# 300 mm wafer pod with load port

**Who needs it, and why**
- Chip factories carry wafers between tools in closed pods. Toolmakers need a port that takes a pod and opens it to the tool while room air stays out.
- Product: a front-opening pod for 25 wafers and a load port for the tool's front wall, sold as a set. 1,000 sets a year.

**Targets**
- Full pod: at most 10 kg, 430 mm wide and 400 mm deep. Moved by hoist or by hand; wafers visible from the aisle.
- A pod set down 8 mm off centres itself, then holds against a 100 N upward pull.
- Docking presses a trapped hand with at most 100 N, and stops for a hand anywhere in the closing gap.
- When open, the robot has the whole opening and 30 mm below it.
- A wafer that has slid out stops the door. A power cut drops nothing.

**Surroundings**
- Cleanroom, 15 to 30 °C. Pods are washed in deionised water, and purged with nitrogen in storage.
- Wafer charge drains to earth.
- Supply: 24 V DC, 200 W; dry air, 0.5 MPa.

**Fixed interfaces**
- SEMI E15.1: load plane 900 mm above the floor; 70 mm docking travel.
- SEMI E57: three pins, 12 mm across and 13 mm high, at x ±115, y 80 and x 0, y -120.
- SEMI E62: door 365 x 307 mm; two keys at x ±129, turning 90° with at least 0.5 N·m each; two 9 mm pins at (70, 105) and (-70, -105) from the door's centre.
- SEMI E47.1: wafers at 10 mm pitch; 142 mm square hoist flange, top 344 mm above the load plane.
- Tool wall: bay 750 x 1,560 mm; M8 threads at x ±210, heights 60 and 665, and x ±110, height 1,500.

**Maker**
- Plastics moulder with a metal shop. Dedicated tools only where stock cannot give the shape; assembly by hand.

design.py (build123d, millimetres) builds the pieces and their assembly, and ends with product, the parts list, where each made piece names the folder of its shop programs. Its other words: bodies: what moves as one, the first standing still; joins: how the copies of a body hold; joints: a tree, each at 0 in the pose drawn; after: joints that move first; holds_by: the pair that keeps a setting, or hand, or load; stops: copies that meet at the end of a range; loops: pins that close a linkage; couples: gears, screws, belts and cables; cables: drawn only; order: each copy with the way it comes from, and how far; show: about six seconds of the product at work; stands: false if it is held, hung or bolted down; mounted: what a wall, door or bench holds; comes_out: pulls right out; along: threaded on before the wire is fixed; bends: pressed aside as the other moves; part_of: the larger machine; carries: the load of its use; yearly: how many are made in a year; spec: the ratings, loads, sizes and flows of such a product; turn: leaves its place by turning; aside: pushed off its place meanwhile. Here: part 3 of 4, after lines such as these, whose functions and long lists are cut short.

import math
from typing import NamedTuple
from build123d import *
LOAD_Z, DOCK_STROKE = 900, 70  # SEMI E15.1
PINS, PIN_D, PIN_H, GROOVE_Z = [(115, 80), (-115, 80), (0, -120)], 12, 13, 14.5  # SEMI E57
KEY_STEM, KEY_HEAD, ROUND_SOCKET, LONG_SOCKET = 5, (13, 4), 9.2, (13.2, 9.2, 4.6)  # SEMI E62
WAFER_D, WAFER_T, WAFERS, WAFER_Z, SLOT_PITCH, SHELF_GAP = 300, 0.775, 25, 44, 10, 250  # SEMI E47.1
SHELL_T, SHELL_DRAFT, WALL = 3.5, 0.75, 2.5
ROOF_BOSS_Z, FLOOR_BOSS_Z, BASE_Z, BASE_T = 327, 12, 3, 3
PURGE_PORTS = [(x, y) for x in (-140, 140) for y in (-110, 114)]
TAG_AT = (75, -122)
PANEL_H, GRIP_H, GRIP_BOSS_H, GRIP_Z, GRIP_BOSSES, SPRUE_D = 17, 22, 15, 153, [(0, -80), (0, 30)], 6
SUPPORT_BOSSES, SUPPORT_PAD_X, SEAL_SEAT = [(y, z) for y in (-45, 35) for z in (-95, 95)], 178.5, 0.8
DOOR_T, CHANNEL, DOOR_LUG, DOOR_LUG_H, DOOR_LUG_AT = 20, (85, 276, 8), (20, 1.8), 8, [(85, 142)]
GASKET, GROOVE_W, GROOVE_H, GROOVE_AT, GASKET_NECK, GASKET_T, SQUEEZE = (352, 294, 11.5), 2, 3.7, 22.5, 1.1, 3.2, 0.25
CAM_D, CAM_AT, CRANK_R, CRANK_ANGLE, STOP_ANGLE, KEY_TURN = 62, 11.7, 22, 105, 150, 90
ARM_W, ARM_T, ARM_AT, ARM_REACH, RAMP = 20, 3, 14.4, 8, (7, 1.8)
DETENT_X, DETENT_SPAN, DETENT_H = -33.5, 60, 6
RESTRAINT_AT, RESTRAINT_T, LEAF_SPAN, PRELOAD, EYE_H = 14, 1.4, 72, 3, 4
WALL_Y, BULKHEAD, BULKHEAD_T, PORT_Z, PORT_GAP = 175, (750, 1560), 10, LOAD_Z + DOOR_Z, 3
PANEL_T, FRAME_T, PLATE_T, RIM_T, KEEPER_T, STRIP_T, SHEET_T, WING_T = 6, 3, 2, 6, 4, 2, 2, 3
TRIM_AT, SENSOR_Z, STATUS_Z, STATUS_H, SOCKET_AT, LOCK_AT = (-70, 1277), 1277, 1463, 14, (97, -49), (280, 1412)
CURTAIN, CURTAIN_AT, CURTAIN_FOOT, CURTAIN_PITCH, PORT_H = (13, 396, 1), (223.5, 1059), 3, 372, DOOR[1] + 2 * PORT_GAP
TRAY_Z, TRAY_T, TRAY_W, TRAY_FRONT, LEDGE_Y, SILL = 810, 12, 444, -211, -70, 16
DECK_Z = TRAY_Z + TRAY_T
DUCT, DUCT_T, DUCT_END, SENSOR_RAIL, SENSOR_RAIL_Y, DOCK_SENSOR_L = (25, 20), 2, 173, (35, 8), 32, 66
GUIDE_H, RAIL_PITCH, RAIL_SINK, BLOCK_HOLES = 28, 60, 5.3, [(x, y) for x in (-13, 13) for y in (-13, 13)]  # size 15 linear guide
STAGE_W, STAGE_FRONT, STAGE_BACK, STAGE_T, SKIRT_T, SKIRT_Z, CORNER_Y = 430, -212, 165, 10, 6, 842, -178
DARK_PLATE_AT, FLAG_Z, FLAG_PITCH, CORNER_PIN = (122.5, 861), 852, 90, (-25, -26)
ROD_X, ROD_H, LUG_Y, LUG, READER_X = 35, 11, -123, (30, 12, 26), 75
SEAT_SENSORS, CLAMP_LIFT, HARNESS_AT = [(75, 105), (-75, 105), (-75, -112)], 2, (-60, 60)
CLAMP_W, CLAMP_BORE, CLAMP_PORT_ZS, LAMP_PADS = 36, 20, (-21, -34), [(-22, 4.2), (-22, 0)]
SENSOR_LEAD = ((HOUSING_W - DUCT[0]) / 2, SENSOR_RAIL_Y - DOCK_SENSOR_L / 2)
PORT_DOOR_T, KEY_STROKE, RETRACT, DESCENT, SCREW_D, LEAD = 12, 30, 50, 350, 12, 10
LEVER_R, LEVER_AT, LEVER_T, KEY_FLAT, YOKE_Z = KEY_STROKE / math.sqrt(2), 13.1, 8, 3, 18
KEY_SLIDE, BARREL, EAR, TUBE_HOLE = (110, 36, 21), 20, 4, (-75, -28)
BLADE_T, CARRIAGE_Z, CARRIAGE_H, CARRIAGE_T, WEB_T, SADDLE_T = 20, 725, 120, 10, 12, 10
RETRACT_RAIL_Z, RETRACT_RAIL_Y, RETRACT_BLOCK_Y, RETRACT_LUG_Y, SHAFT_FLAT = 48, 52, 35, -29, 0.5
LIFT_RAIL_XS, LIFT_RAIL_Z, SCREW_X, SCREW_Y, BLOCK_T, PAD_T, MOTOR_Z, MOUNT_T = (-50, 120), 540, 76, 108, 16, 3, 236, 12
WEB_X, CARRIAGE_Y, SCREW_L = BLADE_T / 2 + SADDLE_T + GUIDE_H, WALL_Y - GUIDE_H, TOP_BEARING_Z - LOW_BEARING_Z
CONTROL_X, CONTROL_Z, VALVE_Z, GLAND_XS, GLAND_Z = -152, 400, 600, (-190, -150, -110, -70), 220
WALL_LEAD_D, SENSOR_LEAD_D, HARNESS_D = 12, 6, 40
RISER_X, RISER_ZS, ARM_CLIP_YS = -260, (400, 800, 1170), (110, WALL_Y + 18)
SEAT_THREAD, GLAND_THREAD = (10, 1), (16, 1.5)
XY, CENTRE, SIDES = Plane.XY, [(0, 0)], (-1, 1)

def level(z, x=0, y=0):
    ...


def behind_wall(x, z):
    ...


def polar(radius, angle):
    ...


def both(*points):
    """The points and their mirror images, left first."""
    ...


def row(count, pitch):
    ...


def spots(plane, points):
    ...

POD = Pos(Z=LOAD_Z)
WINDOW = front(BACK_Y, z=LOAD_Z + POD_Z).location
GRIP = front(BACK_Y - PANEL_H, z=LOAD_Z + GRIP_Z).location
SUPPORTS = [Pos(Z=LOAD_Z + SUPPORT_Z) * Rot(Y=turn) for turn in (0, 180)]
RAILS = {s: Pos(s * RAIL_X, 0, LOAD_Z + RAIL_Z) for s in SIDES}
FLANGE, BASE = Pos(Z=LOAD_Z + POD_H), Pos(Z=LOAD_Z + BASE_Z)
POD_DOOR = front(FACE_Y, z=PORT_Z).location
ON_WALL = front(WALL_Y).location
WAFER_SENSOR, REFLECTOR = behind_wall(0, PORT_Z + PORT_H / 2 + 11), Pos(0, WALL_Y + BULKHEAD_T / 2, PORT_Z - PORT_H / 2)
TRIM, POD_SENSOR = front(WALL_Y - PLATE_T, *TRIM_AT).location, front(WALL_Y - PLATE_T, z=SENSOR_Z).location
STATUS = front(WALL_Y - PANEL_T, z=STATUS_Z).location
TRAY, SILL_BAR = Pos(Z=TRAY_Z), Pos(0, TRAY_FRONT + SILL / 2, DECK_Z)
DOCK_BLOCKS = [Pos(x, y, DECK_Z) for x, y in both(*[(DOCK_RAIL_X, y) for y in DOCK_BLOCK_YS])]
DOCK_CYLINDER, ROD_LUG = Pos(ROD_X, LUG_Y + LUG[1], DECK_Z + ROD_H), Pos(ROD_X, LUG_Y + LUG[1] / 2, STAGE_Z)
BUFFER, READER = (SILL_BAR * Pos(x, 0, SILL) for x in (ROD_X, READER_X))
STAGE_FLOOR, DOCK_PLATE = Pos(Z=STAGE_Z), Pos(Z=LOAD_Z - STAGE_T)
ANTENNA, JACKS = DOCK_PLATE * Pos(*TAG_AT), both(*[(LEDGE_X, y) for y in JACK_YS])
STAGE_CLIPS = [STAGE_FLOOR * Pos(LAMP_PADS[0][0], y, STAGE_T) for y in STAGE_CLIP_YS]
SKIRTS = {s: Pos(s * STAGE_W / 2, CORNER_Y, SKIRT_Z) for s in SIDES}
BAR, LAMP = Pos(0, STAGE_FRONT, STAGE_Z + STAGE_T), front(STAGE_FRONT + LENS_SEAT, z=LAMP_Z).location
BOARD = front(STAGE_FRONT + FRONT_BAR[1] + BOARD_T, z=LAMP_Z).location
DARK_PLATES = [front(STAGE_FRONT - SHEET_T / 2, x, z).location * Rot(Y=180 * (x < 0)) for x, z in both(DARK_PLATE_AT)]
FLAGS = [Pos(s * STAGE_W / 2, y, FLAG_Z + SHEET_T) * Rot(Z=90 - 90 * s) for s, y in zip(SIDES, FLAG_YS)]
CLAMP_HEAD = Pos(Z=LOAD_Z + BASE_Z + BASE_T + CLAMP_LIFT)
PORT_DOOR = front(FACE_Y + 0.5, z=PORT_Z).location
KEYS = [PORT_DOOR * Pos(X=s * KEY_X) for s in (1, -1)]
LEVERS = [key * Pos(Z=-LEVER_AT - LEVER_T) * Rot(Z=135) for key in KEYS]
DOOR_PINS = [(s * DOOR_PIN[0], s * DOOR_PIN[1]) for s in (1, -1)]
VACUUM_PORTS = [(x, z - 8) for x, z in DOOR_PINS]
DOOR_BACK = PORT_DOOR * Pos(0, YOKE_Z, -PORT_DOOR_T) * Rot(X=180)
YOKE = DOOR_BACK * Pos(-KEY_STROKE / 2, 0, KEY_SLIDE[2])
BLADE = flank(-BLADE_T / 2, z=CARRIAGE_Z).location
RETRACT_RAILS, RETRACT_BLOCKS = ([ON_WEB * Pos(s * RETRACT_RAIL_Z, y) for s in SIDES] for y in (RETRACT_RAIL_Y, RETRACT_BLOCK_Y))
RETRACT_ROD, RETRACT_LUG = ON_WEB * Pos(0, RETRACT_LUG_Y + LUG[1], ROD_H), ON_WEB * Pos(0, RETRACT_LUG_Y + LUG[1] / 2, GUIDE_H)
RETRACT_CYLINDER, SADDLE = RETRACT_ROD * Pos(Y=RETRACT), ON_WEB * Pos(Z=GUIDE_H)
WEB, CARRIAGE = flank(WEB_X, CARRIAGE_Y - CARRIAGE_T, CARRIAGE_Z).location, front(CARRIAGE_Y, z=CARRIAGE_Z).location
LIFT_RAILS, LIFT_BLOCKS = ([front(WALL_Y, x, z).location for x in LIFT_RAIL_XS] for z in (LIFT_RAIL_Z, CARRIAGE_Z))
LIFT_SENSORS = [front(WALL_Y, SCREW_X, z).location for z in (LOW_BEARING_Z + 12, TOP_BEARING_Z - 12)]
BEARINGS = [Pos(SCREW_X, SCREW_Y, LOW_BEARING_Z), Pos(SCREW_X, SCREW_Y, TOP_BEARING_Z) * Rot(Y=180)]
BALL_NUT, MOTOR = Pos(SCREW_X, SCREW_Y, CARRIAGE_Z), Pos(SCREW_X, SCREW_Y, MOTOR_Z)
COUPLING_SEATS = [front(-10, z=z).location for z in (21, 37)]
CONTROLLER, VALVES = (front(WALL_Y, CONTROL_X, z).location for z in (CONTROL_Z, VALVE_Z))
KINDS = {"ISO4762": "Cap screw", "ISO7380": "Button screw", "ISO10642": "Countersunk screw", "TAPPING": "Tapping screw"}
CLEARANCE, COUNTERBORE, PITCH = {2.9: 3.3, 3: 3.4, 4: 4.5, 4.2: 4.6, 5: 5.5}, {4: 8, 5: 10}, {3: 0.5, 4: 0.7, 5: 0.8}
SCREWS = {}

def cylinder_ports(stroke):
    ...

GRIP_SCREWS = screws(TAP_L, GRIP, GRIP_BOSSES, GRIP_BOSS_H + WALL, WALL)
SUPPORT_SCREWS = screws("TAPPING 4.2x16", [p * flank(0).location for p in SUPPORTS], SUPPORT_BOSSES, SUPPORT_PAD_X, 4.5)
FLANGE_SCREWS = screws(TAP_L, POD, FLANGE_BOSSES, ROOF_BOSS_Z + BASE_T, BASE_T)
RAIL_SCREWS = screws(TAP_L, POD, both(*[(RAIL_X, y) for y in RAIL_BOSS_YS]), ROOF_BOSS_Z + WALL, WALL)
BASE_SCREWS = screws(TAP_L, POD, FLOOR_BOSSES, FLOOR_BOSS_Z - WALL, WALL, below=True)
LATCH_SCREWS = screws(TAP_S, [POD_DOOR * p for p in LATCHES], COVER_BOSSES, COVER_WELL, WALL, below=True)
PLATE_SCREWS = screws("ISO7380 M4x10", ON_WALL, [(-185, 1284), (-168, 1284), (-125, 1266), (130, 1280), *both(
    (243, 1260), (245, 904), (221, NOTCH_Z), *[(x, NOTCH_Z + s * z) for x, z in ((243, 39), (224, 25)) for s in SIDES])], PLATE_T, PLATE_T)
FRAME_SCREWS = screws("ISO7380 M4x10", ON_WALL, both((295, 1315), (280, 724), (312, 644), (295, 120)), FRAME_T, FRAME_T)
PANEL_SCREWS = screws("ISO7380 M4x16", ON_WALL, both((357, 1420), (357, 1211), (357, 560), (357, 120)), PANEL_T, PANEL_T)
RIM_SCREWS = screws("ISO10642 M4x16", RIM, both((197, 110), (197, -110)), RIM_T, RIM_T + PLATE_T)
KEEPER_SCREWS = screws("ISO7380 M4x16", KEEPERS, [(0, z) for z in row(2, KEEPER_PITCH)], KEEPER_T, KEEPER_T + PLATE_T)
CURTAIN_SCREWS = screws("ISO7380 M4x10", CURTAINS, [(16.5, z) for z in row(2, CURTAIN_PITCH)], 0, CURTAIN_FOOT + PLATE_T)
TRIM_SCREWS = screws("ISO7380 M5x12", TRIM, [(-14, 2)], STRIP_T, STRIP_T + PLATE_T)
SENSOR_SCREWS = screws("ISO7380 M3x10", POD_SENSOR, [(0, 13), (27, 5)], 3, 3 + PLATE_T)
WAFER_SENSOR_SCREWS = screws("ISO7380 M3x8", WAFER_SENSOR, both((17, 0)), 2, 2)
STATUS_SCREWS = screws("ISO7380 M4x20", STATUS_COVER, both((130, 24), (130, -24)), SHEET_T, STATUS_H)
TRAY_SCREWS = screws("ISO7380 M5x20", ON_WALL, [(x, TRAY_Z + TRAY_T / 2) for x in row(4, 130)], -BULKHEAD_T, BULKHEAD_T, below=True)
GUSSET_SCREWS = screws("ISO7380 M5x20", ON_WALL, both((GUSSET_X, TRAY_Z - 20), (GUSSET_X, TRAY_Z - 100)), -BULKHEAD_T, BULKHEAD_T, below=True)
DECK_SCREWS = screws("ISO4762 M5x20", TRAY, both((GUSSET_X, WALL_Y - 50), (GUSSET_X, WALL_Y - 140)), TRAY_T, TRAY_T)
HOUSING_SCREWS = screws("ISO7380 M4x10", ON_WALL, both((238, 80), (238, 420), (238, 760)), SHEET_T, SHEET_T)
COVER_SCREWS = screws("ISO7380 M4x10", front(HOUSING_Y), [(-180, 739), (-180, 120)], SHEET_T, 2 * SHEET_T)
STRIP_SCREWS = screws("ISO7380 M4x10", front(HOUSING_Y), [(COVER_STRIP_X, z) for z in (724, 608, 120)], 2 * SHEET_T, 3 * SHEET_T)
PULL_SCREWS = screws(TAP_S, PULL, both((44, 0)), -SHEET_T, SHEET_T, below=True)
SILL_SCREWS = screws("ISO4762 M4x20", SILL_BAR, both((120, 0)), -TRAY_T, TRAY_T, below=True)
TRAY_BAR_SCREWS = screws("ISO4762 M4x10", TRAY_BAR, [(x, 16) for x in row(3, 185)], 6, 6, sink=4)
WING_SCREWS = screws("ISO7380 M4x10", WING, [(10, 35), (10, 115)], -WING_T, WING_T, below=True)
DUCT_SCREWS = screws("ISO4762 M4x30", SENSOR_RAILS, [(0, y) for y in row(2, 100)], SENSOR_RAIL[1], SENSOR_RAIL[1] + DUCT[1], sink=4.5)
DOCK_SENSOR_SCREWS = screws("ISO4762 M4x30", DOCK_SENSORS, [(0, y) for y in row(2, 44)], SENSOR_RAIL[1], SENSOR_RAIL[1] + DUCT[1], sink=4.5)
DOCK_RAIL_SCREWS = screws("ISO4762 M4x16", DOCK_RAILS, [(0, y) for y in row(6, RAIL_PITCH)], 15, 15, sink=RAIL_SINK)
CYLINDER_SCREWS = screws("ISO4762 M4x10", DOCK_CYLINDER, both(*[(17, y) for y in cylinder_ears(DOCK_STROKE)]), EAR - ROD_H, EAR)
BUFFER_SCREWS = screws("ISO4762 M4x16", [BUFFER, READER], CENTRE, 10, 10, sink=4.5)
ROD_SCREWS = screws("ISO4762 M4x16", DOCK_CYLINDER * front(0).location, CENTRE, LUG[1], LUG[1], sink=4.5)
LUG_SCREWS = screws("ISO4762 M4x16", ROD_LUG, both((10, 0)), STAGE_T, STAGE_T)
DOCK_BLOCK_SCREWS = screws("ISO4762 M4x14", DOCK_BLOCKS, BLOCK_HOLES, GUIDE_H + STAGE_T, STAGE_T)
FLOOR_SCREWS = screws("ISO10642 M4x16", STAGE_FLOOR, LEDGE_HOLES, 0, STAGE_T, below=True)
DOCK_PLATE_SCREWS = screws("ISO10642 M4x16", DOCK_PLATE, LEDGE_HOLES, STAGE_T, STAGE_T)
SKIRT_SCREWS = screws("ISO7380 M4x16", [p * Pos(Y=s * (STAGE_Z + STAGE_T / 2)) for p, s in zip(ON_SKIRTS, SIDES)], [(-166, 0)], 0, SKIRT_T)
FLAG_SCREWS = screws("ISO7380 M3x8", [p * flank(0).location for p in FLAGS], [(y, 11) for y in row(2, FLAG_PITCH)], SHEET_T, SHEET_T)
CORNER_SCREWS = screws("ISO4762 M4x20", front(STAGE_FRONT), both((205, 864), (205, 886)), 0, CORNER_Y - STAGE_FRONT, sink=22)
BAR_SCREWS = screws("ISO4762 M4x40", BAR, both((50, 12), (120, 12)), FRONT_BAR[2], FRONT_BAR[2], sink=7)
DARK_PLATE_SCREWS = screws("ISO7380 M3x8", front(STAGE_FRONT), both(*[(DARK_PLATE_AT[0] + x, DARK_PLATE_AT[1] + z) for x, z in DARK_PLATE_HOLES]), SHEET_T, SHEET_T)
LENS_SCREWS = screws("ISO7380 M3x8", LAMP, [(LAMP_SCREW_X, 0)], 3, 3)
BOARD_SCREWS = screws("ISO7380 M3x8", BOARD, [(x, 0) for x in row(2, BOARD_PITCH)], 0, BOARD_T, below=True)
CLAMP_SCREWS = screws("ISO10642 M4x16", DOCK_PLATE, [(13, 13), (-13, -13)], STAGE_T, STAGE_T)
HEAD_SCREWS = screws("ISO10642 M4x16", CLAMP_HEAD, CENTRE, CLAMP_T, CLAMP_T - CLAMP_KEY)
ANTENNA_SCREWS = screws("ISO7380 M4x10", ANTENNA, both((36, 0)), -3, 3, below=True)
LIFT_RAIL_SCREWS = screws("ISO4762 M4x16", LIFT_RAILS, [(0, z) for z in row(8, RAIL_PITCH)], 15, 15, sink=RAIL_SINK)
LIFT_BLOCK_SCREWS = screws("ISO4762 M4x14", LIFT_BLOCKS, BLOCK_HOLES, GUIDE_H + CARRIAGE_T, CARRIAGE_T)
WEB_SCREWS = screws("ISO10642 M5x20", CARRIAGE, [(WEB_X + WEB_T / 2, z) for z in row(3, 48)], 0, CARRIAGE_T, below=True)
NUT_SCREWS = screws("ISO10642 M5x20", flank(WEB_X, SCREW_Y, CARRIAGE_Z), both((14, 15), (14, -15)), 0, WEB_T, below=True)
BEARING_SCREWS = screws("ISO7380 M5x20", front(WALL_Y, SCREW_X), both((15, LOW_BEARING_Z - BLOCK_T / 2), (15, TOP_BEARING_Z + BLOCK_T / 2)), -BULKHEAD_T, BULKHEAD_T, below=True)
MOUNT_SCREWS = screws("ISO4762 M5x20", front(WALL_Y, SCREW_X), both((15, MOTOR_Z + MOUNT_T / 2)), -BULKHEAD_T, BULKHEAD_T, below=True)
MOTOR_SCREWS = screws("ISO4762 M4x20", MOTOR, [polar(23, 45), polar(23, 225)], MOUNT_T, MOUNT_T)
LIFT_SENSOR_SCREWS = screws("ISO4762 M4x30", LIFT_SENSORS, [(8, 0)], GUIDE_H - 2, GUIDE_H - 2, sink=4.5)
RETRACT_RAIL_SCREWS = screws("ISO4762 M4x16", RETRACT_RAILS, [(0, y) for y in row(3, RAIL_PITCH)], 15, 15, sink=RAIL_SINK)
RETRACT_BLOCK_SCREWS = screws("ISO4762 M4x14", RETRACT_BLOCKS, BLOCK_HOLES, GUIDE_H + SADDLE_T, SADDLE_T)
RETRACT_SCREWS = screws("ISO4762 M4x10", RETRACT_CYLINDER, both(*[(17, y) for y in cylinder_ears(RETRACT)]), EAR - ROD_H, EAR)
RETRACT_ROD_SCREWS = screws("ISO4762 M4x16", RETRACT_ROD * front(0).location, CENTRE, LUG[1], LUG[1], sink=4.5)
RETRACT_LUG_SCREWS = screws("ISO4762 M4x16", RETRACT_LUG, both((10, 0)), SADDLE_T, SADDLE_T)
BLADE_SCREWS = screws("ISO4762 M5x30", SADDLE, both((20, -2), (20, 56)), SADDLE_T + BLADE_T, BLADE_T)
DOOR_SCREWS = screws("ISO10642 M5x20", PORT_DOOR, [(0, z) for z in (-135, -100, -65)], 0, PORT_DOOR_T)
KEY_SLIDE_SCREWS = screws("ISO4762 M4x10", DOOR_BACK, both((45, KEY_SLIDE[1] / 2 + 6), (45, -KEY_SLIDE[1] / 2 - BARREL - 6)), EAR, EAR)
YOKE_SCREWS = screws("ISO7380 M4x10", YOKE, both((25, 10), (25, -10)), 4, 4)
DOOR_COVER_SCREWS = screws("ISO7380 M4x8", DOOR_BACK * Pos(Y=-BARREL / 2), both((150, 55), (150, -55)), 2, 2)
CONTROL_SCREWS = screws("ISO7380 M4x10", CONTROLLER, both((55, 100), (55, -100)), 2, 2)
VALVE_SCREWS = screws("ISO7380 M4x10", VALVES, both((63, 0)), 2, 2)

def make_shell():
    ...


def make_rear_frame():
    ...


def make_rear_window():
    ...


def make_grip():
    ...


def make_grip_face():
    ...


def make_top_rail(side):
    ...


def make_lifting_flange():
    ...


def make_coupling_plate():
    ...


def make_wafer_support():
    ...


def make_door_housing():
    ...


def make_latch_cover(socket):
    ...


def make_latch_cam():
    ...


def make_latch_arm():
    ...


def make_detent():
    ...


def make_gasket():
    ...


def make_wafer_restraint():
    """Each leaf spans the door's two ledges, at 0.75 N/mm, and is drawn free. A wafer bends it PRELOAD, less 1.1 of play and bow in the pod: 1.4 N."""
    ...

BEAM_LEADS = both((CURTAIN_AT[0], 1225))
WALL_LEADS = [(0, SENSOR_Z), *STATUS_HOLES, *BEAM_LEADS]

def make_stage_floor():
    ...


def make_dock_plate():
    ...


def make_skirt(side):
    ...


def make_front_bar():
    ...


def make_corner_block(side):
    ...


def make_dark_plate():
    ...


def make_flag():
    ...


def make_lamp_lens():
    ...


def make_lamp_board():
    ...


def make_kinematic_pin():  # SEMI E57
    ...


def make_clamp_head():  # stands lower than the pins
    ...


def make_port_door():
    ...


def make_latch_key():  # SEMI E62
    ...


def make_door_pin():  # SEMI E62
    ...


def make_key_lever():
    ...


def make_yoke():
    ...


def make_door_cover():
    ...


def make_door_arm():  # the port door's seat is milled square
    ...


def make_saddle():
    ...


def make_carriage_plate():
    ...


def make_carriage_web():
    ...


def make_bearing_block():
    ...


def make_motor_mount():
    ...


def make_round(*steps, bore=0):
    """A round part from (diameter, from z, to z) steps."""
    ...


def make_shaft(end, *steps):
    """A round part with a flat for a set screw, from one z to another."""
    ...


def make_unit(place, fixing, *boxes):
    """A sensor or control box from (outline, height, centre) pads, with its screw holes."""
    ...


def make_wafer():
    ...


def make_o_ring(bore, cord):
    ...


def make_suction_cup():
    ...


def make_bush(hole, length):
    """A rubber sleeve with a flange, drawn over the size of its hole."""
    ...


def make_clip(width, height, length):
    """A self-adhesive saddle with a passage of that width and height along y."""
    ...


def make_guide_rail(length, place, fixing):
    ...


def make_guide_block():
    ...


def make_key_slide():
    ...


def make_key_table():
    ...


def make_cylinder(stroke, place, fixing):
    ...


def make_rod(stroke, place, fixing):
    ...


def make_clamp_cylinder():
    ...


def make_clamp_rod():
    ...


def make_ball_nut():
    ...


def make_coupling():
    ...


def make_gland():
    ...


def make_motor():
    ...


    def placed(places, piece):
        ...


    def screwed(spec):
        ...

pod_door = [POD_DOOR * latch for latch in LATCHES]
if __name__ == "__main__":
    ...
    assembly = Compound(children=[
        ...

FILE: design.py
        STAGE_FLOOR * make_stage_floor(),  # Stage floor-1
        DOCK_PLATE * make_dock_plate(),  # Dock plate-1
        SKIRTS[-1] * make_skirt(-1),  # Left skirt-1
        SKIRTS[1] * make_skirt(1),  # Right skirt-1
        SKIRTS[-1] * make_corner_block(-1),  # Left corner block-1
        SKIRTS[1] * make_corner_block(1),  # Right corner block-1
        *placed([SKIRTS[s] * Pos(s * CORNER_PIN[0], CORNER_PIN[1], 14) for s in SIDES], make_round((8, 0, 30))),  # Corner pin
        BAR * make_front_bar(),  # Front bar-1
        LAMP * make_lamp_lens(),  # Lamp lens-1
        BOARD * make_lamp_board(),  # Lamp board-1
        *placed(DARK_PLATES, make_dark_plate()),  # Dark plate
        *placed(FLAGS, make_flag()),  # Flag
        *placed(spots(level(LOAD_Z), PINS), make_kinematic_pin()),  # Kinematic pin
        *placed(spots(level(LOAD_Z), SEAT_SENSORS), make_round((3, -2, BASE_Z), (SEAT_THREAD[0], -STAGE_T, -2), (14, -26, -STAGE_T))),  # Seat sensor
        DOCK_PLATE * make_clamp_cylinder(),  # Clamp cylinder-1
        DOCK_PLATE * make_clamp_rod(),  # Clamp rod-1
        CLAMP_HEAD * make_clamp_head(),  # Clamp head-1
        *placed(LIFT_RAILS, make_guide_rail(490, LIFT_RAILS[0], LIFT_RAIL_SCREWS)),  # Lift rail
        *placed(LIFT_BLOCKS, make_guide_block()),  # Lift block
        *placed(LIFT_SENSORS, make_unit(LIFT_SENSORS[0], LIFT_SENSOR_SCREWS, ((30, 12, 1), GUIDE_H - 2, (0, 0)))),  # Lift sensor
        CARRIAGE * make_carriage_plate(),  # Carriage plate-1
        WEB * make_carriage_web(),  # Carriage web-1
        *placed(BEARINGS, make_bearing_block()),  # Bearing block
        *placed([place * Pos(Z=-7) for place in BEARINGS], make_round((22, 0, 7), bore=13)),  # Bearing outer ring
        *placed([place * Pos(Z=-7) for place in BEARINGS], make_round((12.5, 0, 7), bore=8)),  # Bearing inner ring
        *placed([place * Pos(Y=CARRIAGE_Y - CARRIAGE_T / 2 - SCREW_Y) * Rot(X=180) for place in BEARINGS], make_round((10, -PAD_T, 0))),  # Lift pad
        BEARINGS[0] * make_shaft((-46, -32), (8, -46, SCREW_L + 8), (10.5, 0, SCREW_L), (SCREW_D, 2, SCREW_L - 2)),  # Ball screw-1
        BALL_NUT * make_ball_nut(),  # Ball nut-1
        MOTOR * make_coupling(),  # Coupling-1
        MOTOR * make_motor_mount(),  # Motor mount-1
        MOTOR * make_motor(),  # Lift motor-1
        MOTOR * make_shaft((14, 27), (8, -27, 27)),  # Motor shaft-1
        *placed(RETRACT_RAILS, make_guide_rail(140, RETRACT_RAILS[0], RETRACT_RAIL_SCREWS)),  # Retract rail
        *placed(RETRACT_BLOCKS, make_guide_block()),  # Retract block
        RETRACT_CYLINDER * make_cylinder(RETRACT, RETRACT_CYLINDER, RETRACT_SCREWS),  # Retract cylinder-1
        RETRACT_ROD * make_rod(RETRACT, RETRACT_ROD, RETRACT_ROD_SCREWS),  # Retract rod-1
        SADDLE * make_saddle(),  # Saddle-1
        BLADE * make_door_arm(),  # Door arm-1
        PORT_DOOR * make_port_door(),  # Port door-1
        *placed(spots(Plane(PORT_DOOR), DOOR_PINS), make_door_pin()),  # Door pin
        *placed(spots(Plane(PORT_DOOR), DOOR_PINS), make_suction_cup()),  # Suction cup
        *placed(spots(Plane(PORT_DOOR).offset(-PORT_DOOR_T), VACUUM_PORTS), make_round((5, 0, 4), (9, -14, 0), bore=2.5)),  # Vacuum fitting
        *placed(KEYS, make_round((10, -PORT_DOOR_T, -3), (15, -PORT_DOOR_T - 1, -PORT_DOOR_T), bore=8)),  # Key bush
        *placed(KEYS, make_latch_key()),  # Latch key
        *placed(LEVERS, make_key_lever()),  # Key lever
        *placed([place * Pos(LEVER_R, 0, LEVER_T - 24) for place in LEVERS], make_round((5, 0, 24))),  # Crank pin
        *placed([place * Pos(-9, 0, LEVER_T / 2) * Rot(Y=-90) for place in LEVERS] + [MOTOR * seat * Pos(Z=-SHAFT_FLAT) for seat in COUPLING_SEATS], make_round((4, -6, 0))),  # Set screw
        *placed(spots(level(LOAD_Z), JACKS), make_round((4, -STAGE_T, 0))),  # Levelling screw
        DOOR_BACK * make_key_slide(),  # Key slide-1
        DOOR_BACK * make_key_table(),  # Key table-1
        YOKE * make_yoke(),  # Yoke-1
        DOOR_BACK * make_door_cover(),  # Door cover-1
        CONTROLLER * make_unit(CONTROLLER, CONTROL_SCREWS, ((130, 216, 3), 2, (0, 0)), ((130, 180, 3), 55, (0, 0))),  # Controller-1
        VALVES * make_unit(VALVES, VALVE_SCREWS, ((140, 70, 2), 2, (0, 0)), ((110, 70, 2), 45, (0, 0))),  # Valve terminal-1
        *placed([behind_wall(x, GLAND_Z) for x in GLAND_XS], make_gland()),  # Gland
        *placed([behind_wall(*at) for at in WALL_LEADS], make_bush(WALL_LEAD_D, BULKHEAD_T)),  # Wall bush
        *placed([TRAY * Pos(*at) * Rot(X=180) for at in both(SENSOR_LEAD)], make_bush(SENSOR_LEAD_D, TRAY_T + DUCT[1])),  # Duct bush
        TRAY * Pos(*HARNESS_AT) * Rot(X=180) * make_bush(HARNESS_D, TRAY_T),  # Harness bush-1
        *placed([behind_wall(RISER_X, z) for z in RISER_ZS] + STAGE_CLIPS, make_clip(9, 9, 16)),  # Cable clip
        *placed([BLADE * Pos(X=y) * Rot(Z=90) * Rot(X=180) for y in ARM_CLIP_YS], make_clip(32, 5, 10)),  # Tube clip
        POD * make_shell(),  # Shell-1
        WINDOW * make_rear_window(),  # Rear window-1
        WINDOW * make_rear_frame(),  # Rear frame-1
        GRIP * make_grip(),  # Grip-1
        GRIP * Pos(Z=GRIP_H) * make_grip_face(),  # Grip face-1
        RAILS[-1] * make_top_rail(-1),  # Left top rail-1
        RAILS[1] * make_top_rail(1),  # Right top rail-1
        FLANGE * make_lifting_flange(),  # Lifting flange-1
        BASE * make_coupling_plate(),  # Coupling plate-1
        BASE * Pos(*TAG_AT, BASE_T + 2) * Rot(Y=90) * make_round((4, -11.5, 11.5)),  # Tag-1
        *placed(spots(level(LOAD_Z + FLOOR_BOSS_Z), PURGE_PORTS), make_round((18.8, 0, 15), (23, BASE_Z + BASE_T + 0.3 - FLOOR_BOSS_Z, 0))),  # Purge grommet
        *placed(SUPPORTS, make_wafer_support()),  # Wafer support
        *placed([seat * Pos(Z=-SEAL_SEAT / 2) for seat in SUPPORT_SCREWS.seats], make_o_ring(4.5, 1)),  # Screw seal
        *placed([Pos(Z=LOAD_Z + WAFER_Z + k * SLOT_PITCH) for k in range(WAFERS)], make_wafer()),  # Wafer
        POD_DOOR * make_door_housing(),  # Door housing-1
        pod_door[0] * make_latch_cover(ROUND_SOCKET),  # Right latch cover-1
        pod_door[1] * make_latch_cover(LONG_SOCKET),  # Left latch cover-1
        *placed([place * Pos(Z=CAM_AT) for place in pod_door], make_latch_cam()),  # Latch cam
        *placed([place * Rot(Z=turn) * Pos(Z=ARM_AT) for place in pod_door for turn in (0, 180)], make_latch_arm()),  # Latch arm
        *placed([place * Pos(DETENT_X, 0, DOOR_T - WALL) for place in pod_door], make_detent()),  # Detent
        POD_DOOR * Pos(Z=GROOVE_AT) * make_gasket(),  # Gasket-1

        POD_DOOR * Pos(Z=RESTRAINT_AT) * make_wafer_restraint(),  # Wafer restraint-1
        *screwed("ISO10642 M4x16"),  # Countersunk screw M4x16
        *screwed("ISO10642 M5x20"),  # Countersunk screw M5x20
        *screwed("ISO4762 M4x10"),  # Cap screw M4x10
        *screwed("ISO4762 M4x14"),  # Cap screw M4x14
        *screwed("ISO4762 M4x16"),  # Cap screw M4x16
        *screwed("ISO4762 M4x20"),  # Cap screw M4x20
        *screwed("ISO4762 M4x30"),  # Cap screw M4x30
        *screwed("ISO4762 M4x40"),  # Cap screw M4x40
        *screwed("ISO4762 M5x20"),  # Cap screw M5x20
        *screwed("ISO4762 M5x30"),  # Cap screw M5x30
        *screwed("ISO7380 M3x10"),  # Button screw M3x10
        *screwed("ISO7380 M3x8"),  # Button screw M3x8
        *screwed("ISO7380 M4x10"),  # Button screw M4x10
        *screwed("ISO7380 M4x16"),  # Button screw M4x16
        *screwed("ISO7380 M4x20"),  # Button screw M4x20
        *screwed("ISO7380 M4x8"),  # Button screw M4x8
        *screwed("ISO7380 M5x12"),  # Button screw M5x12
        *screwed("ISO7380 M5x20"),  # Button screw M5x20
        *screwed("TAPPING 2.9x9.5"),  # Tapping screw 2.9x9.5
        *screwed("TAPPING 4.2x13"),  # Tapping screw 4.2x13
        *screwed("TAPPING 4.2x16"),  # Tapping screw 4.2x16
    ])


def made(material, finish, *names, **words):
    return {name: {"folder": name.lower().replace(" ", "_"), "material": material, "finish": finish, **words} for name in names}


def bought(what, finish, *names, **words):
    return {name: {"bought": what, "finish": finish, **words, **({"threads": TAPPED[name]} if name in TAPPED else {})} for name in names}


def thread(male, d, pitch, start, end):
    return [{"male": male, "d": d, "pitch": pitch, "from": [0, 0, start], "to": [0, 0, end]}]


def tapped(place, fixing, near=200):
    """The threads that a set of screws finds in the bought part at place."""
    seats = [place.inverse() * seat for seat in fixing.seats]
    return [{"male": False, "d": fixing.d, "pitch": PITCH[fixing.d], "from": point(seat, 0, 0, -fixing.grip), "to": point(seat, 0, 0, -fixing.sink - fixing.length - 1.5)}
            for seat in seats if seat.position.length < near]


def one(*names):
    return [f"{name}-1" for name in names]


def each(count, *names):
    return [f"{name}-{k + 1}" for name in names for k in range(count)]


def named(*sets):
    return [name for fixing in sets for name in fixing.names]


def put(way, *copies, travel=60):
    return {"put": list(copies), "from": list(way), "travel": travel}


def drive(*sets):
    """A step for each direction that the screws of these sets come from."""
    ways = {}
    for fixing in sets:
        for seat, name in zip(fixing.seats, fixing.names):
            ways.setdefault((tuple(round(v) for v in Plane(seat).z_dir), fixing.length + fixing.sink + 1), []).append(name)
    return [put(way, *names, travel=travel) for (way, travel), names in ways.items()]


def drive_rails(fixing, blocks, places, shift):
    """The screws of guide rails; the blocks are slid aside for those that they cover."""
    step, = drive(fixing)
    covered = [name for name, seat in zip(fixing.names, fixing.seats) if any((seat.position - place.position).length < 35 for place in places)]
    return {**step, "put": [name for name in fixing.names if name not in covered]}, {**step, "put": covered, "aside": {block: shift for block in blocks}}


def group(name, first, *steps):
    return {"group": name, "steps": [{"put": first}, *steps]}


def pairs(how, firsts, seconds):
    return [[first, seconds[k * len(seconds) // len(firsts)], how] for k, first in enumerate(firsts)]


def point(place, *local):
    return [round(v, 2) for v in (place * Pos(*local)).position]


def cable(d, finish, *runs):
    """A cable or tube through runs of points, each run fast to one body."""
    stops = [(body, Vector(*at)) for body, *points in runs for at in points]
    ways = [(stops[min(k + 1, len(stops) - 1)][1] - stops[max(k - 1, 0)][1]).normalized() for k in range(len(stops))]
    return {"d": d, "finish": finish, "through": [[body, *([round(v, 2) for v in vector] for vector in (at, way))] for (body, at), way in zip(stops, ways)]}


def gland(k):
    """The way in through a gland."""
    return [(GLAND_XS[k], WALL_Y + y, GLAND_Z) for y in (70, 35, -15)]


def outlet(place, top, k, count):
    """The way up from one of the outlets in the top of the valve terminal."""
    return [point(place, row(count, 10)[k], top + rise, 25) for rise in (0, 25)]


def harness(k):
    """A place in the bundle that rises through the tray."""
    x, y = polar(12, 30 * k)
    return [(HARNESS_AT[0] + x, HARNESS_AT[1] + y, z) for z in (TRAY_Z - 25, DECK_Z + 4)]


def lead(k):
    """The way out of the controller's front, and up past the valves."""
    x = row(12, 10)[k]
    return [point(CONTROLLER, x, 70, 55), point(CONTROLLER, x, 85, 80), point(VALVES, x, 60, 85)]


def valve_loop(k):
    """The start of a tube's hanging loop, from the front of the valve terminal."""
    return "frame", point(VALVES, 20 + 8 * k, -20, 45), point(VALVES, 25 + 8 * k, -45, 90)


def along_arm(k):
    """A run through the clips on the door arm and up behind the wall."""
    x, z, (first, last) = -BLADE_T / 2 - 3.5, CARRIAGE_Z + row(5, 6)[k], ARM_CLIP_YS
    return ("door", (x - 30, 60 - 6 * k, z - 70), (x - 5, first - 25, z), *[(x, y, z) for y in (first - 10, first, last, last + 10)],
            (x - 6, last + 22, z + 5), (x - 20, last + 36 - 4 * k, z + 40), (x - 30, last + 30 - 5 * k, PORT_Z - 160))


def into_cover(x, y, end):
    """The way through the door cover's hole to the end of the key slide."""
    return "door", *[point(DOOR_BACK, TUBE_HOLE[0] + x, TUBE_HOLE[1] + y, depth) for depth in (42, 26)], point(DOOR_BACK, -KEY_SLIDE[0] / 2, TUBE_HOLE[1] + end, 10)


def under_cylinder(y):
    """The way up past the lower rail's end to the underside of the retract cylinder."""
    return "carriage", *[point(RETRACT_CYLINDER, *at) for at in ((-110, 96, 10), (-40, 96, 9), (-22, min(y + 12, 92), 3), (-ROD_H, y, 0))]


def from_riser(end):
    """A sensor's lead, from the top of the riser along the back of the wall, and straight into the sensor."""
    (x, y, z), behind = end, WALL_Y + BULKHEAD_T
    return "frame", RISER[-1], (RISER_X, behind + 15, SENSOR_Z - 25), (x - 15, behind + 25, SENSOR_Z - 25), (x, behind + 20, z), (x, behind + 6, z), (x, y, z)


UP, DOWN, OUT, IN, LEFT, RIGHT = (0, 0, 1), (0, 0, -1), (0, -1, 0), (0, 1, 0), (-1, 0, 0), (1, 0, 0)
SMOKE = "#2b303b tinted plastic"
BLACK, SLATE, GREY, SILVER, WHITE = "#16171a plastic", "#55585c plastic", "#55585c anodised", "aluminium", "#eceef1 paint"
TAPPED = {"Dock block": tapped(DOCK_BLOCKS[0], DOCK_BLOCK_SCREWS, 50), "Lift block": tapped(LIFT_BLOCKS[0], LIFT_BLOCK_SCREWS, 50),
          "Dock rod": tapped(DOCK_CYLINDER, ROD_SCREWS), "Clamp cylinder": tapped(DOCK_PLATE, CLAMP_SCREWS), "Clamp rod": tapped(DOCK_PLATE, HEAD_SCREWS),
          "Retract block": tapped(RETRACT_BLOCKS[0], RETRACT_BLOCK_SCREWS, 50), "Retract rod": tapped(RETRACT_ROD, RETRACT_ROD_SCREWS),
          "Key table": tapped(DOOR_BACK, YOKE_SCREWS), "Lift motor": tapped(MOTOR, MOTOR_SCREWS),
          "Ball nut": tapped(BALL_NUT, NUT_SCREWS) + thread(False, SCREW_D, LEAD, -25, 25), "Ball screw": thread(True, SCREW_D, LEAD, 2, SCREW_L - 2),
          "Seat sensor": thread(True, *SEAT_THREAD, -2, -STAGE_T), "Vacuum fitting": thread(True, 5, 0.8, 0, 4),
          "Coupling": [{"male": False, "d": 4, "pitch": PITCH[4], "from": point(seat, 0, 0, 0), "to": point(seat, 0, 0, -6)} for seat in COUPLING_SEATS]}
COVERS, LATCH_ARMS = one("Right latch cover", "Left latch cover"), each(4, "Latch arm")
ARM_STROKE = polar(CRANK_R, CRANK_ANGLE)[1] - polar(CRANK_R, CRANK_ANGLE - KEY_TURN)[1]
ARM_WAYS = [1, -1, -1, 1]
OPENER = {
    "door": one("Saddle", "Retract rod", "Door arm", "Port door", "Key slide", "Door cover") + each(2, "Retract block", "Door pin", "Suction cup", "Vacuum fitting", "Key bush", "Tube clip")
    + ["Rod lug-2"] + named(RETRACT_BLOCK_SCREWS, RETRACT_ROD_SCREWS, RETRACT_LUG_SCREWS, BLADE_SCREWS, DOOR_SCREWS, KEY_SLIDE_SCREWS, DOOR_COVER_SCREWS),
    "yoke": one("Key table", "Yoke") + named(YOKE_SCREWS),
    **{f"key {k}": [f"{name}-{k}" for name in ("Latch key", "Key lever", "Crank pin", "Set screw")] for k in (1, 2)}}
CLAMPED = {"clamp": 90}
UNLATCHED = {**CLAMPED, "keys": KEY_STROKE}
CORD, AIR, RISER = "grey rubber", "#3c8cdc plastic", [point(behind_wall(RISER_X, z + dz), 0, 0, 5.5) for z in RISER_ZS for dz in (-20, 0, 20)]
CABLES = [
    cable(9, CORD, ("frame", *gland(0), point(CONTROLLER, -38, -90, 25))),  # 24 V, 0 V and earth
    cable(8, AIR, ("frame", *gland(1), point(CONTROLLER, -70, -110, 70), point(VALVES, -70, -70, 60), point(VALVES, -40, -35, 25))),  # air at 5 bar
    cable(8, CORD, ("frame", point(CONTROLLER, 42, -90, 25), *gland(2)[::-1], (RISER_X, WALL_Y + 25, GLAND_Z + 110), *RISER, (RISER_X + 40, WALL_Y + 30, SENSOR_Z),
                    point(POD_SENSOR, -20, 0, -36), point(POD_SENSOR, 0, 0, -24), point(POD_SENSOR, 0, 0, -14), point(POD_SENSOR, 0, 0, 0))),
    *[cable(4, CORD, ("frame", RISER[-1], (RISER_X, WALL_Y + 25, SENSOR_Z + 30), *[point(STATUS, x, z, depth) for depth in (-45, -25, STATUS_H - 10)])) for x, z in both(SOCKET_AT)],
    *[cable(3, CORD, from_riser(end)) for end in (point(WAFER_SENSOR, 0, 0, 2), *[(x, WALL_Y - PLATE_T - CURTAIN_FOOT, z) for x, z in BEAM_LEADS])],
    cable(8, CORD, ("frame", *gland(3), point(CONTROLLER, 20, -125, 30), point(CONTROLLER, 20, -90, 25))),  # commands from the tool, and the interlocks of its robot and the hoist
    *[cable(3, CORD, ("frame", point(CONTROLLER, 65, 80 * s, 8), *[point(ON_WALL, x, LIFT_RAIL_Z + z * s, 6) for x, z in ((-78, 250), (-60, 260), (20, 260))], *[point(sensor, x, 0, 8) for x in (-40, -15)]))
      for s, sensor in zip(SIDES, LIFT_SENSORS)],
    cable(7, CORD, ("frame", point(CONTROLLER, 58, -90, 25), point(CONTROLLER, 80, -170, 50), point(MOTOR, -50, 0, -90), point(MOTOR, -20, 0, -90))),
    cable(6, CORD, ("frame", point(CONTROLLER, 0, 90, 25), point(VALVES, 0, -35, 25))),
    *[cable(1.6, colour, ("frame", *lead(k), *harness(k)), ("stage", (-40, -10, 874), *[point(clip, 2 * k - 1, y, 5) for clip in STAGE_CLIPS for y in (10, -10)], point(BOARD, *at, -12), point(BOARD, *at, 0)))
      for k, (colour, at) in enumerate(zip(("red plastic", "blue plastic"), LAMP_PADS))],
    *[cable(3, CORD, ("frame", *lead(k), *harness(k)), ("stage", (-40, 20, 868), (x - 20, y, 868), (x, y, LOAD_Z - 26))) for k, (x, y) in enumerate(SEAT_SENSORS, 2)],
    cable(3, CORD, ("frame", *lead(5), *harness(5), (READER_X - 10, 40, DECK_Z + 4), (READER_X, -160, DECK_Z + 6), point(READER, 0, 8, 5))),
    cable(3, CORD, ("frame", point(READER, 8, 8, 5), (READER_X + 8, -160, DECK_Z + 6), (READER_X - 4, 46, DECK_Z + 4), (-20, 70, DECK_Z + 12)),
          ("stage", (-35, 20, 868), (-30, -35, 878), point(ANTENNA, 0, 25, -14), point(ANTENNA, 0, 0, -3))),
    *[cable(3, CORD, ("frame", *lead(k), (CONTROL_X, 0, TRAY_Z - 30), (x / 2 - 60, -15, TRAY_Z - 14), (0.9 * x, y, TRAY_Z - 16), (x, y, TRAY_Z - 9), (x, y, TRAY_Z - 3), (x, y, DECK_Z + DUCT[1]))) for k, (x, y) in enumerate(both(SENSOR_LEAD), 6)],
    *[cable(4, AIR, ("frame", *outlet(VALVES, 35, k, 4), *harness(6 + k), point(DOCK_CYLINDER, -35, y, 0), point(DOCK_CYLINDER, -ROD_H, y, 0))) for k, y in enumerate(cylinder_ports(DOCK_STROKE))],
    *[cable(4, AIR, ("frame", *outlet(VALVES, 35, k, 4), *harness(6 + k)), ("stage", point(DOCK_PLATE, -10, 45, z), point(DOCK_PLATE, 0, CLAMP_W / 2, z))) for k, z in enumerate(CLAMP_PORT_ZS, 2)],
    *[cable(4, AIR, ("frame", point(VALVES, -10 * k, -20, 45), point(VALVES, -10 * k, -70, 110)), under_cylinder(y)) for k, y in enumerate(cylinder_ports(RETRACT))],
    *[cable(4, AIR, valve_loop(k), along_arm(k), into_cover(2.5 * s, -1.5, 5 * s)) for k, s in enumerate(SIDES)],
    *[cable(4, AIR, valve_loop(k), along_arm(k), ("door", point(PORT_DOOR, -45, -135, -PORT_DOOR_T - 55), *[point(PORT_DOOR, *at, -PORT_DOOR_T - depth) for depth in (50, 14)]))
      for k, at in enumerate(VACUUM_PORTS, 2)],
    # The leads of the four actuators' end sensors
    cable(3, CORD, ("frame", *lead(8), *harness(10), point(DOCK_CYLINDER, -35, 67, 0), point(DOCK_CYLINDER, -ROD_H, 67, 0))),
    cable(3, CORD, ("frame", *lead(9), *harness(11)), ("stage", point(DOCK_PLATE, -45, 10, -27), point(DOCK_PLATE, -CLAMP_W / 2, 0, -27))),
    cable(3, CORD, ("frame", *lead(10)[:2]), under_cylinder(55)),
    cable(3, CORD, ("frame", *lead(11)[:2]), along_arm(4), into_cover(0, 3, 0))]

product = {
    "name": "300 mm wafer pod (FOUP) on its load port",
    "yearly": 1000,
    "pieces": {
        **made("PC ESD", SMOKE, "Shell"),  # drains the wafers' charge to the pins
        **made("PC", SMOKE, "Rear frame", "Left top rail", "Right top rail"),
        **made("PC", "#0c1220 clear", "Rear window"),
        **made("PC ESD", BLACK, "Grip", "Lifting flange", "Coupling plate", "Door housing", "Right latch cover", "Left latch cover", "Door cover"),
        **made("ABS", "nickel", "Grip face"),  # plated
        **made("PEEK ESD", "#26282c plastic", "Wafer support"),
        **made("PEEK ESD", "#26282c plastic", "Wafer restraint", flexible=True),
        **made("PPS-GF40", "#6b5b45 plastic", "Latch cam"),
        **made("acetal (POM)", "white plastic", "Latch arm"),
        **made("acetal (POM)", "white plastic", "Detent", flexible=True),
        **made("rubber FKM", "black rubber", "Gasket"),
        **made("ABS", "#e6e9ee plastic", "Status panel"),
        **made("ABS", BLACK, "Pull"),
        **made("acrylic", "#7dff9a clear", "Lamp lens"),
        **made("FR4", "green", "Lamp board"),
        **made("aluminium 6061-T6", "black anodised", "Bulkhead", "Stage floor"),
        **made("aluminium 6063-T6", "black anodised", "Duct"),
        **made("aluminium 6063-T6", SILVER, "Left skirt", "Right skirt"),
        **made("aluminium 6061-T6", SILVER, "Port rim", "Sensor rail", "Dock plate", "Front bar", "Rod lug", "Port door", "Key lever",
               "Door arm", "Carriage plate", "Carriage web", "Bearing block", "Motor mount", "Saddle", "Gusset"),
        **made("aluminium 6061-T6", GREY, "Left corner block", "Right corner block"),
        **made("aluminium 6061-T6", WHITE, "Front panel", "Tray", "Sill", "Tray bar"),
        **made("aluminium 5052-H32", WHITE, "Status cover", "Wing", "Left housing side", "Right housing side", "Front cover"),
        **made("aluminium 5052-H32", SILVER, "Trim strip", "Cover strip"),
        **made("aluminium 5052-H32", GREY, "Dark plate"),
        **made("stainless steel 304", "stainless steel", "Frame", "Port plate", "Keeper", "Flag"),
        **made("phosphor bronze", "bronze", "Yoke"),  # the steel crank pins slide in it
        **made("stainless steel 303", "stainless steel", "Kinematic pin", "Door pin", "Latch key", "Clamp head"),
        **bought("silicon wafer 300 x 0.775", "#5f8fc0 paint", "Wafer", material="silicon", grams=128, prop=True),
        **bought("purge grommet 18 with check valve and filter", "black rubber", "Purge grommet", material="rubber FKM", grams=8),
        **bought("RFID glass transponder 4 x 23", "clear", "Tag", material="glass", grams=1),
        **bought("RFID reader 24 V 1 W", BLACK, "Tag reader", grams=15),
        **bought("RFID ferrite antenna 134 kHz", BLACK, "Tag antenna", grams=25),  # its face lies 6 under the tag
        **bought("reflective pod sensor 24 V 0.5 W", SILVER, "Pod sensor", grams=40),
        # A light curtain across the closing gap turns the dock back for a hand, but not for one between the stage's side and a head's front, which needs a guard. The pod's own frame cuts it 11 short of docked, so the right dock sensor mutes it for the last 14
        **bought("slim light curtain head 13 x 30, 20 beams at 20 mm, 24 V 2 W", BLACK, "Light curtain", grams=180),
        # A beam down the port's opening, 10 before the lowered door's path, stops lift and door for a wafer or fork that stands out
        **bought("polarised retro-reflective laser sensor 24 V 0.5 W", BLACK, "Wafer sensor", grams=15),
        **bought("self-adhesive reflector 20 x 8", "white plastic", "Reflector", material="acrylic"),
        **bought("inductive limit sensor 24 V 0.3 W", SLATE, "Lift sensor", grams=20),  # see the carriage at both ends
        **bought("inductive position sensor 24 V 0.3 W", SLATE, "Dock sensor", grams=35),
        **bought("plunger switch M10 x 1, 24 V", "stainless steel", "Seat sensor", grams=15),
        **bought("snap-in service socket", SLATE, "Service socket", material="PA6", grams=4),
        **bought("snap-in ESD bonding socket", "#8a8d90 plastic", "Earth socket", material="PA6", grams=4),
        **bought("quarter-turn panel lock 28 with detent", "chrome", "Panel lock", "Lock bezel", material="zinc"),
        **bought("linear guide size 15, 360 long", "stainless steel", "Dock rail", "Dock block", material="stainless steel 440C"),
        **bought("linear guide size 15, 490 long", "stainless steel", "Lift rail", "Lift block", material="stainless steel 440C"),
        # The door's weight and the cylinder's stall put 44 N m on two blocks that bear 100 N m each
        **bought("linear guide size 15, 140 long", "stainless steel", "Retract rail", "Retract block", material="stainless steel 440C"),
        **bought("air cylinder 16 x 70, cushioned, with end sensors", SILVER, "Dock cylinder", "Dock rod", material="aluminium 6061-T6"),
        **bought("swing clamp air cylinder 20, 90 degrees, with end sensors", SILVER, "Clamp cylinder", "Clamp rod", material="aluminium 6061-T6"),
        **bought("air cylinder 16 x 50, cushioned, with end sensors", SILVER, "Retract cylinder", "Retract rod", material="aluminium 6061-T6"),
        **bought("low-profile air slide table 16 x 30 with end sensors", SILVER, "Key slide", "Key table", material="aluminium 6061-T6"),
        **bought("ball screw 12 x 10 with nut in housing", "steel", "Ball screw", "Ball nut", material="steel C45"),
        **bought("servo motor 24 V 150 W with brake and encoder", BLACK, "Lift motor", "Motor shaft", material="aluminium 6061-T6"),
        **bought("shaft coupling 8 x 8", SILVER, "Coupling", grams=22),
        **bought("load port controller 24 V 10 W with servo drive, fuse and earth terminal", GREY, "Controller", grams=900),
        **bought("valve terminal 24 V 5 W, four 5/2 valves and a vacuum ejector", SILVER, "Valve terminal", grams=600),
        **bought("polyurethane buffer 20 x 10 with steel core", SLATE, "Dock buffer", grams=8),
        **bought("suction cup 26", "#3c64b4 rubber", "Suction cup", material="silicone", grams=1),
        **bought("push-in fitting M5 for 4 mm tube", "nickel", "Vacuum fitting", grams=4),
        **bought("flanged plain bearing 8 x 10 x 10", "#d8c98a plastic", "Key bush", material="acetal (POM)", grams=1),
        **bought("BEARING 608", "steel", "Bearing outer ring", "Bearing inner ring"),
        **bought("ORING 4.5x1", "black rubber", "Screw seal", material="rubber FKM"),
        **bought("FOOT 10x3", "black rubber", "Lift pad"),
        **bought("sleeve grommet 12 x 10", "black rubber", "Wall bush", material="rubber EPDM"),
        **bought("sleeve grommet 6 x 32", "black rubber", "Duct bush", material="rubber EPDM"),
        **bought("sleeve grommet 40 x 12", "black rubber", "Harness bush", material="rubber EPDM"),
        **bought("self-adhesive cable clip 9", "white plastic", "Cable clip", material="PA6"),
        **bought("self-adhesive flat cable clip 32", "white plastic", "Tube clip", material="PA6"),
        **bought("GLAND M16", BLACK, "Gland"),
        **bought("CLINCH M4", "stainless steel", "Clinch nut"),
        **bought("ISO2338 8x30", "stainless steel", "Corner pin"),
        **bought("ISO2338 5x24", "stainless steel", "Crank pin"),
        **bought("ISO4026 M4x6", "stainless steel", "Set screw"),
        **bought("ISO4026 M4x10", "stainless steel", "Levelling screw"),
        **{f"{KINDS[spec.split()[0]]} {spec.split()[1]}": {"bought": spec, "finish": "stainless steel"} for spec in SCREWS}},
    "bodies": {
        "frame": one("Bulkhead"),
        "stage": one("Stage floor", "Dock plate", "Left skirt", "Right skirt", "Left corner block", "Right corner block", "Front bar", "Lamp lens", "Lamp board",
                     "Dock rod", "Rod lug", "Clamp cylinder", "Tag antenna", "Shell", "Rear window", "Rear frame", "Grip", "Grip face", "Left top rail", "Right top rail", "Lifting flange",
                     "Coupling plate", "Tag") + each(2, "Corner pin", "Dark plate", "Flag", "Wafer support") + each(3, "Kinematic pin", "Seat sensor")
        + each(4, "Dock block", "Purge grommet", "Levelling screw") + each(5, "Cable clip")[3:] + each(8, "Screw seal") + each(WAFERS, "Wafer")
        + named(ROD_SCREWS, LUG_SCREWS, DOCK_BLOCK_SCREWS, FLOOR_SCREWS, DOCK_PLATE_SCREWS, SKIRT_SCREWS, FLAG_SCREWS, CORNER_SCREWS, BAR_SCREWS, DARK_PLATE_SCREWS,
                LENS_SCREWS, BOARD_SCREWS, CLAMP_SCREWS, ANTENNA_SCREWS, GRIP_SCREWS, SUPPORT_SCREWS, FLANGE_SCREWS, RAIL_SCREWS, BASE_SCREWS),
        "clamp": one("Clamp rod", "Clamp head") + named(HEAD_SCREWS),
        "screw": one("Ball screw", "Coupling", "Motor shaft") + each(2, "Bearing inner ring") + each(4, "Set screw")[2:],
        "carriage": one("Carriage plate", "Carriage web", "Ball nut", "Retract cylinder") + each(2, "Lift block", "Retract rail")
        + named(LIFT_BLOCK_SCREWS, WEB_SCREWS, NUT_SCREWS, RETRACT_SCREWS, RETRACT_RAIL_SCREWS),
        **OPENER,
        "pod door": one("Door housing", "Gasket", "Wafer restraint") + COVERS + each(2, "Detent") + named(LATCH_SCREWS),
        **{f"cam {k}": [f"Latch cam-{k}"] for k in (1, 2)},
        **{f"lock {k}": [f"Panel lock-{k}"] for k in (1, 2)},
        **{f"latch {k + 1}": [arm] for k, arm in enumerate(LATCH_ARMS)}},
    "joins": [
        ["Rear window-1", "Shell-1", "weld"], ["Rear frame-1", "Rear window-1", "weld"],  # infrared, which melts the whole seam at once, without a horn or dust
        ["Grip face-1", "Grip-1", "glue"], ["Tag-1", "Coupling plate-1", "glue"],
        *pairs("press", each(4, "Purge grommet"), one("Shell")),
        *pairs("press", each(2, "Detent") + one("Gasket", "Wafer restraint"), one("Door housing")),
        *[["Coupling plate-1", pin, "rests"] for pin in each(3, "Kinematic pin")],
        *pairs("press", each(3, "Kinematic pin"), one("Dock plate")),
        *pairs("press", each(2, "Corner pin"), one("Left corner block", "Right corner block")),
        *pairs("press", each(2, "Door pin", "Suction cup", "Key bush"), one("Port door")),
        *pairs("press", each(2, "Crank pin"), each(2, "Key lever")),
        *pairs("press", each(2, "Bearing outer ring"), each(2, "Bearing block")),
        *pairs("press", each(2, "Bearing inner ring"), one("Ball screw")),
        *pairs("glue", each(2, "Lift pad"), each(2, "Bearing block")),
        *pairs("glue", each(3, "Cable clip") + one("Reflector"), one("Bulkhead")), *pairs("glue", each(2, "Tube clip"), one("Door arm")),
        *pairs("glue", each(5, "Cable clip")[3:], one("Stage floor")),
        *pairs("press", each(5, "Wall bush"), one("Bulkhead")), *pairs("press", each(2, "Duct bush") + one("Harness bush"), one("Tray")),
        *pairs("press", each(2, "Clinch nut"), one("Left housing side")),
        *pairs("press", each(5, "Clinch nut")[2:], one("Right housing side")),
        *pairs("snap", one("Service socket", "Earth socket"), one("Status panel"))],
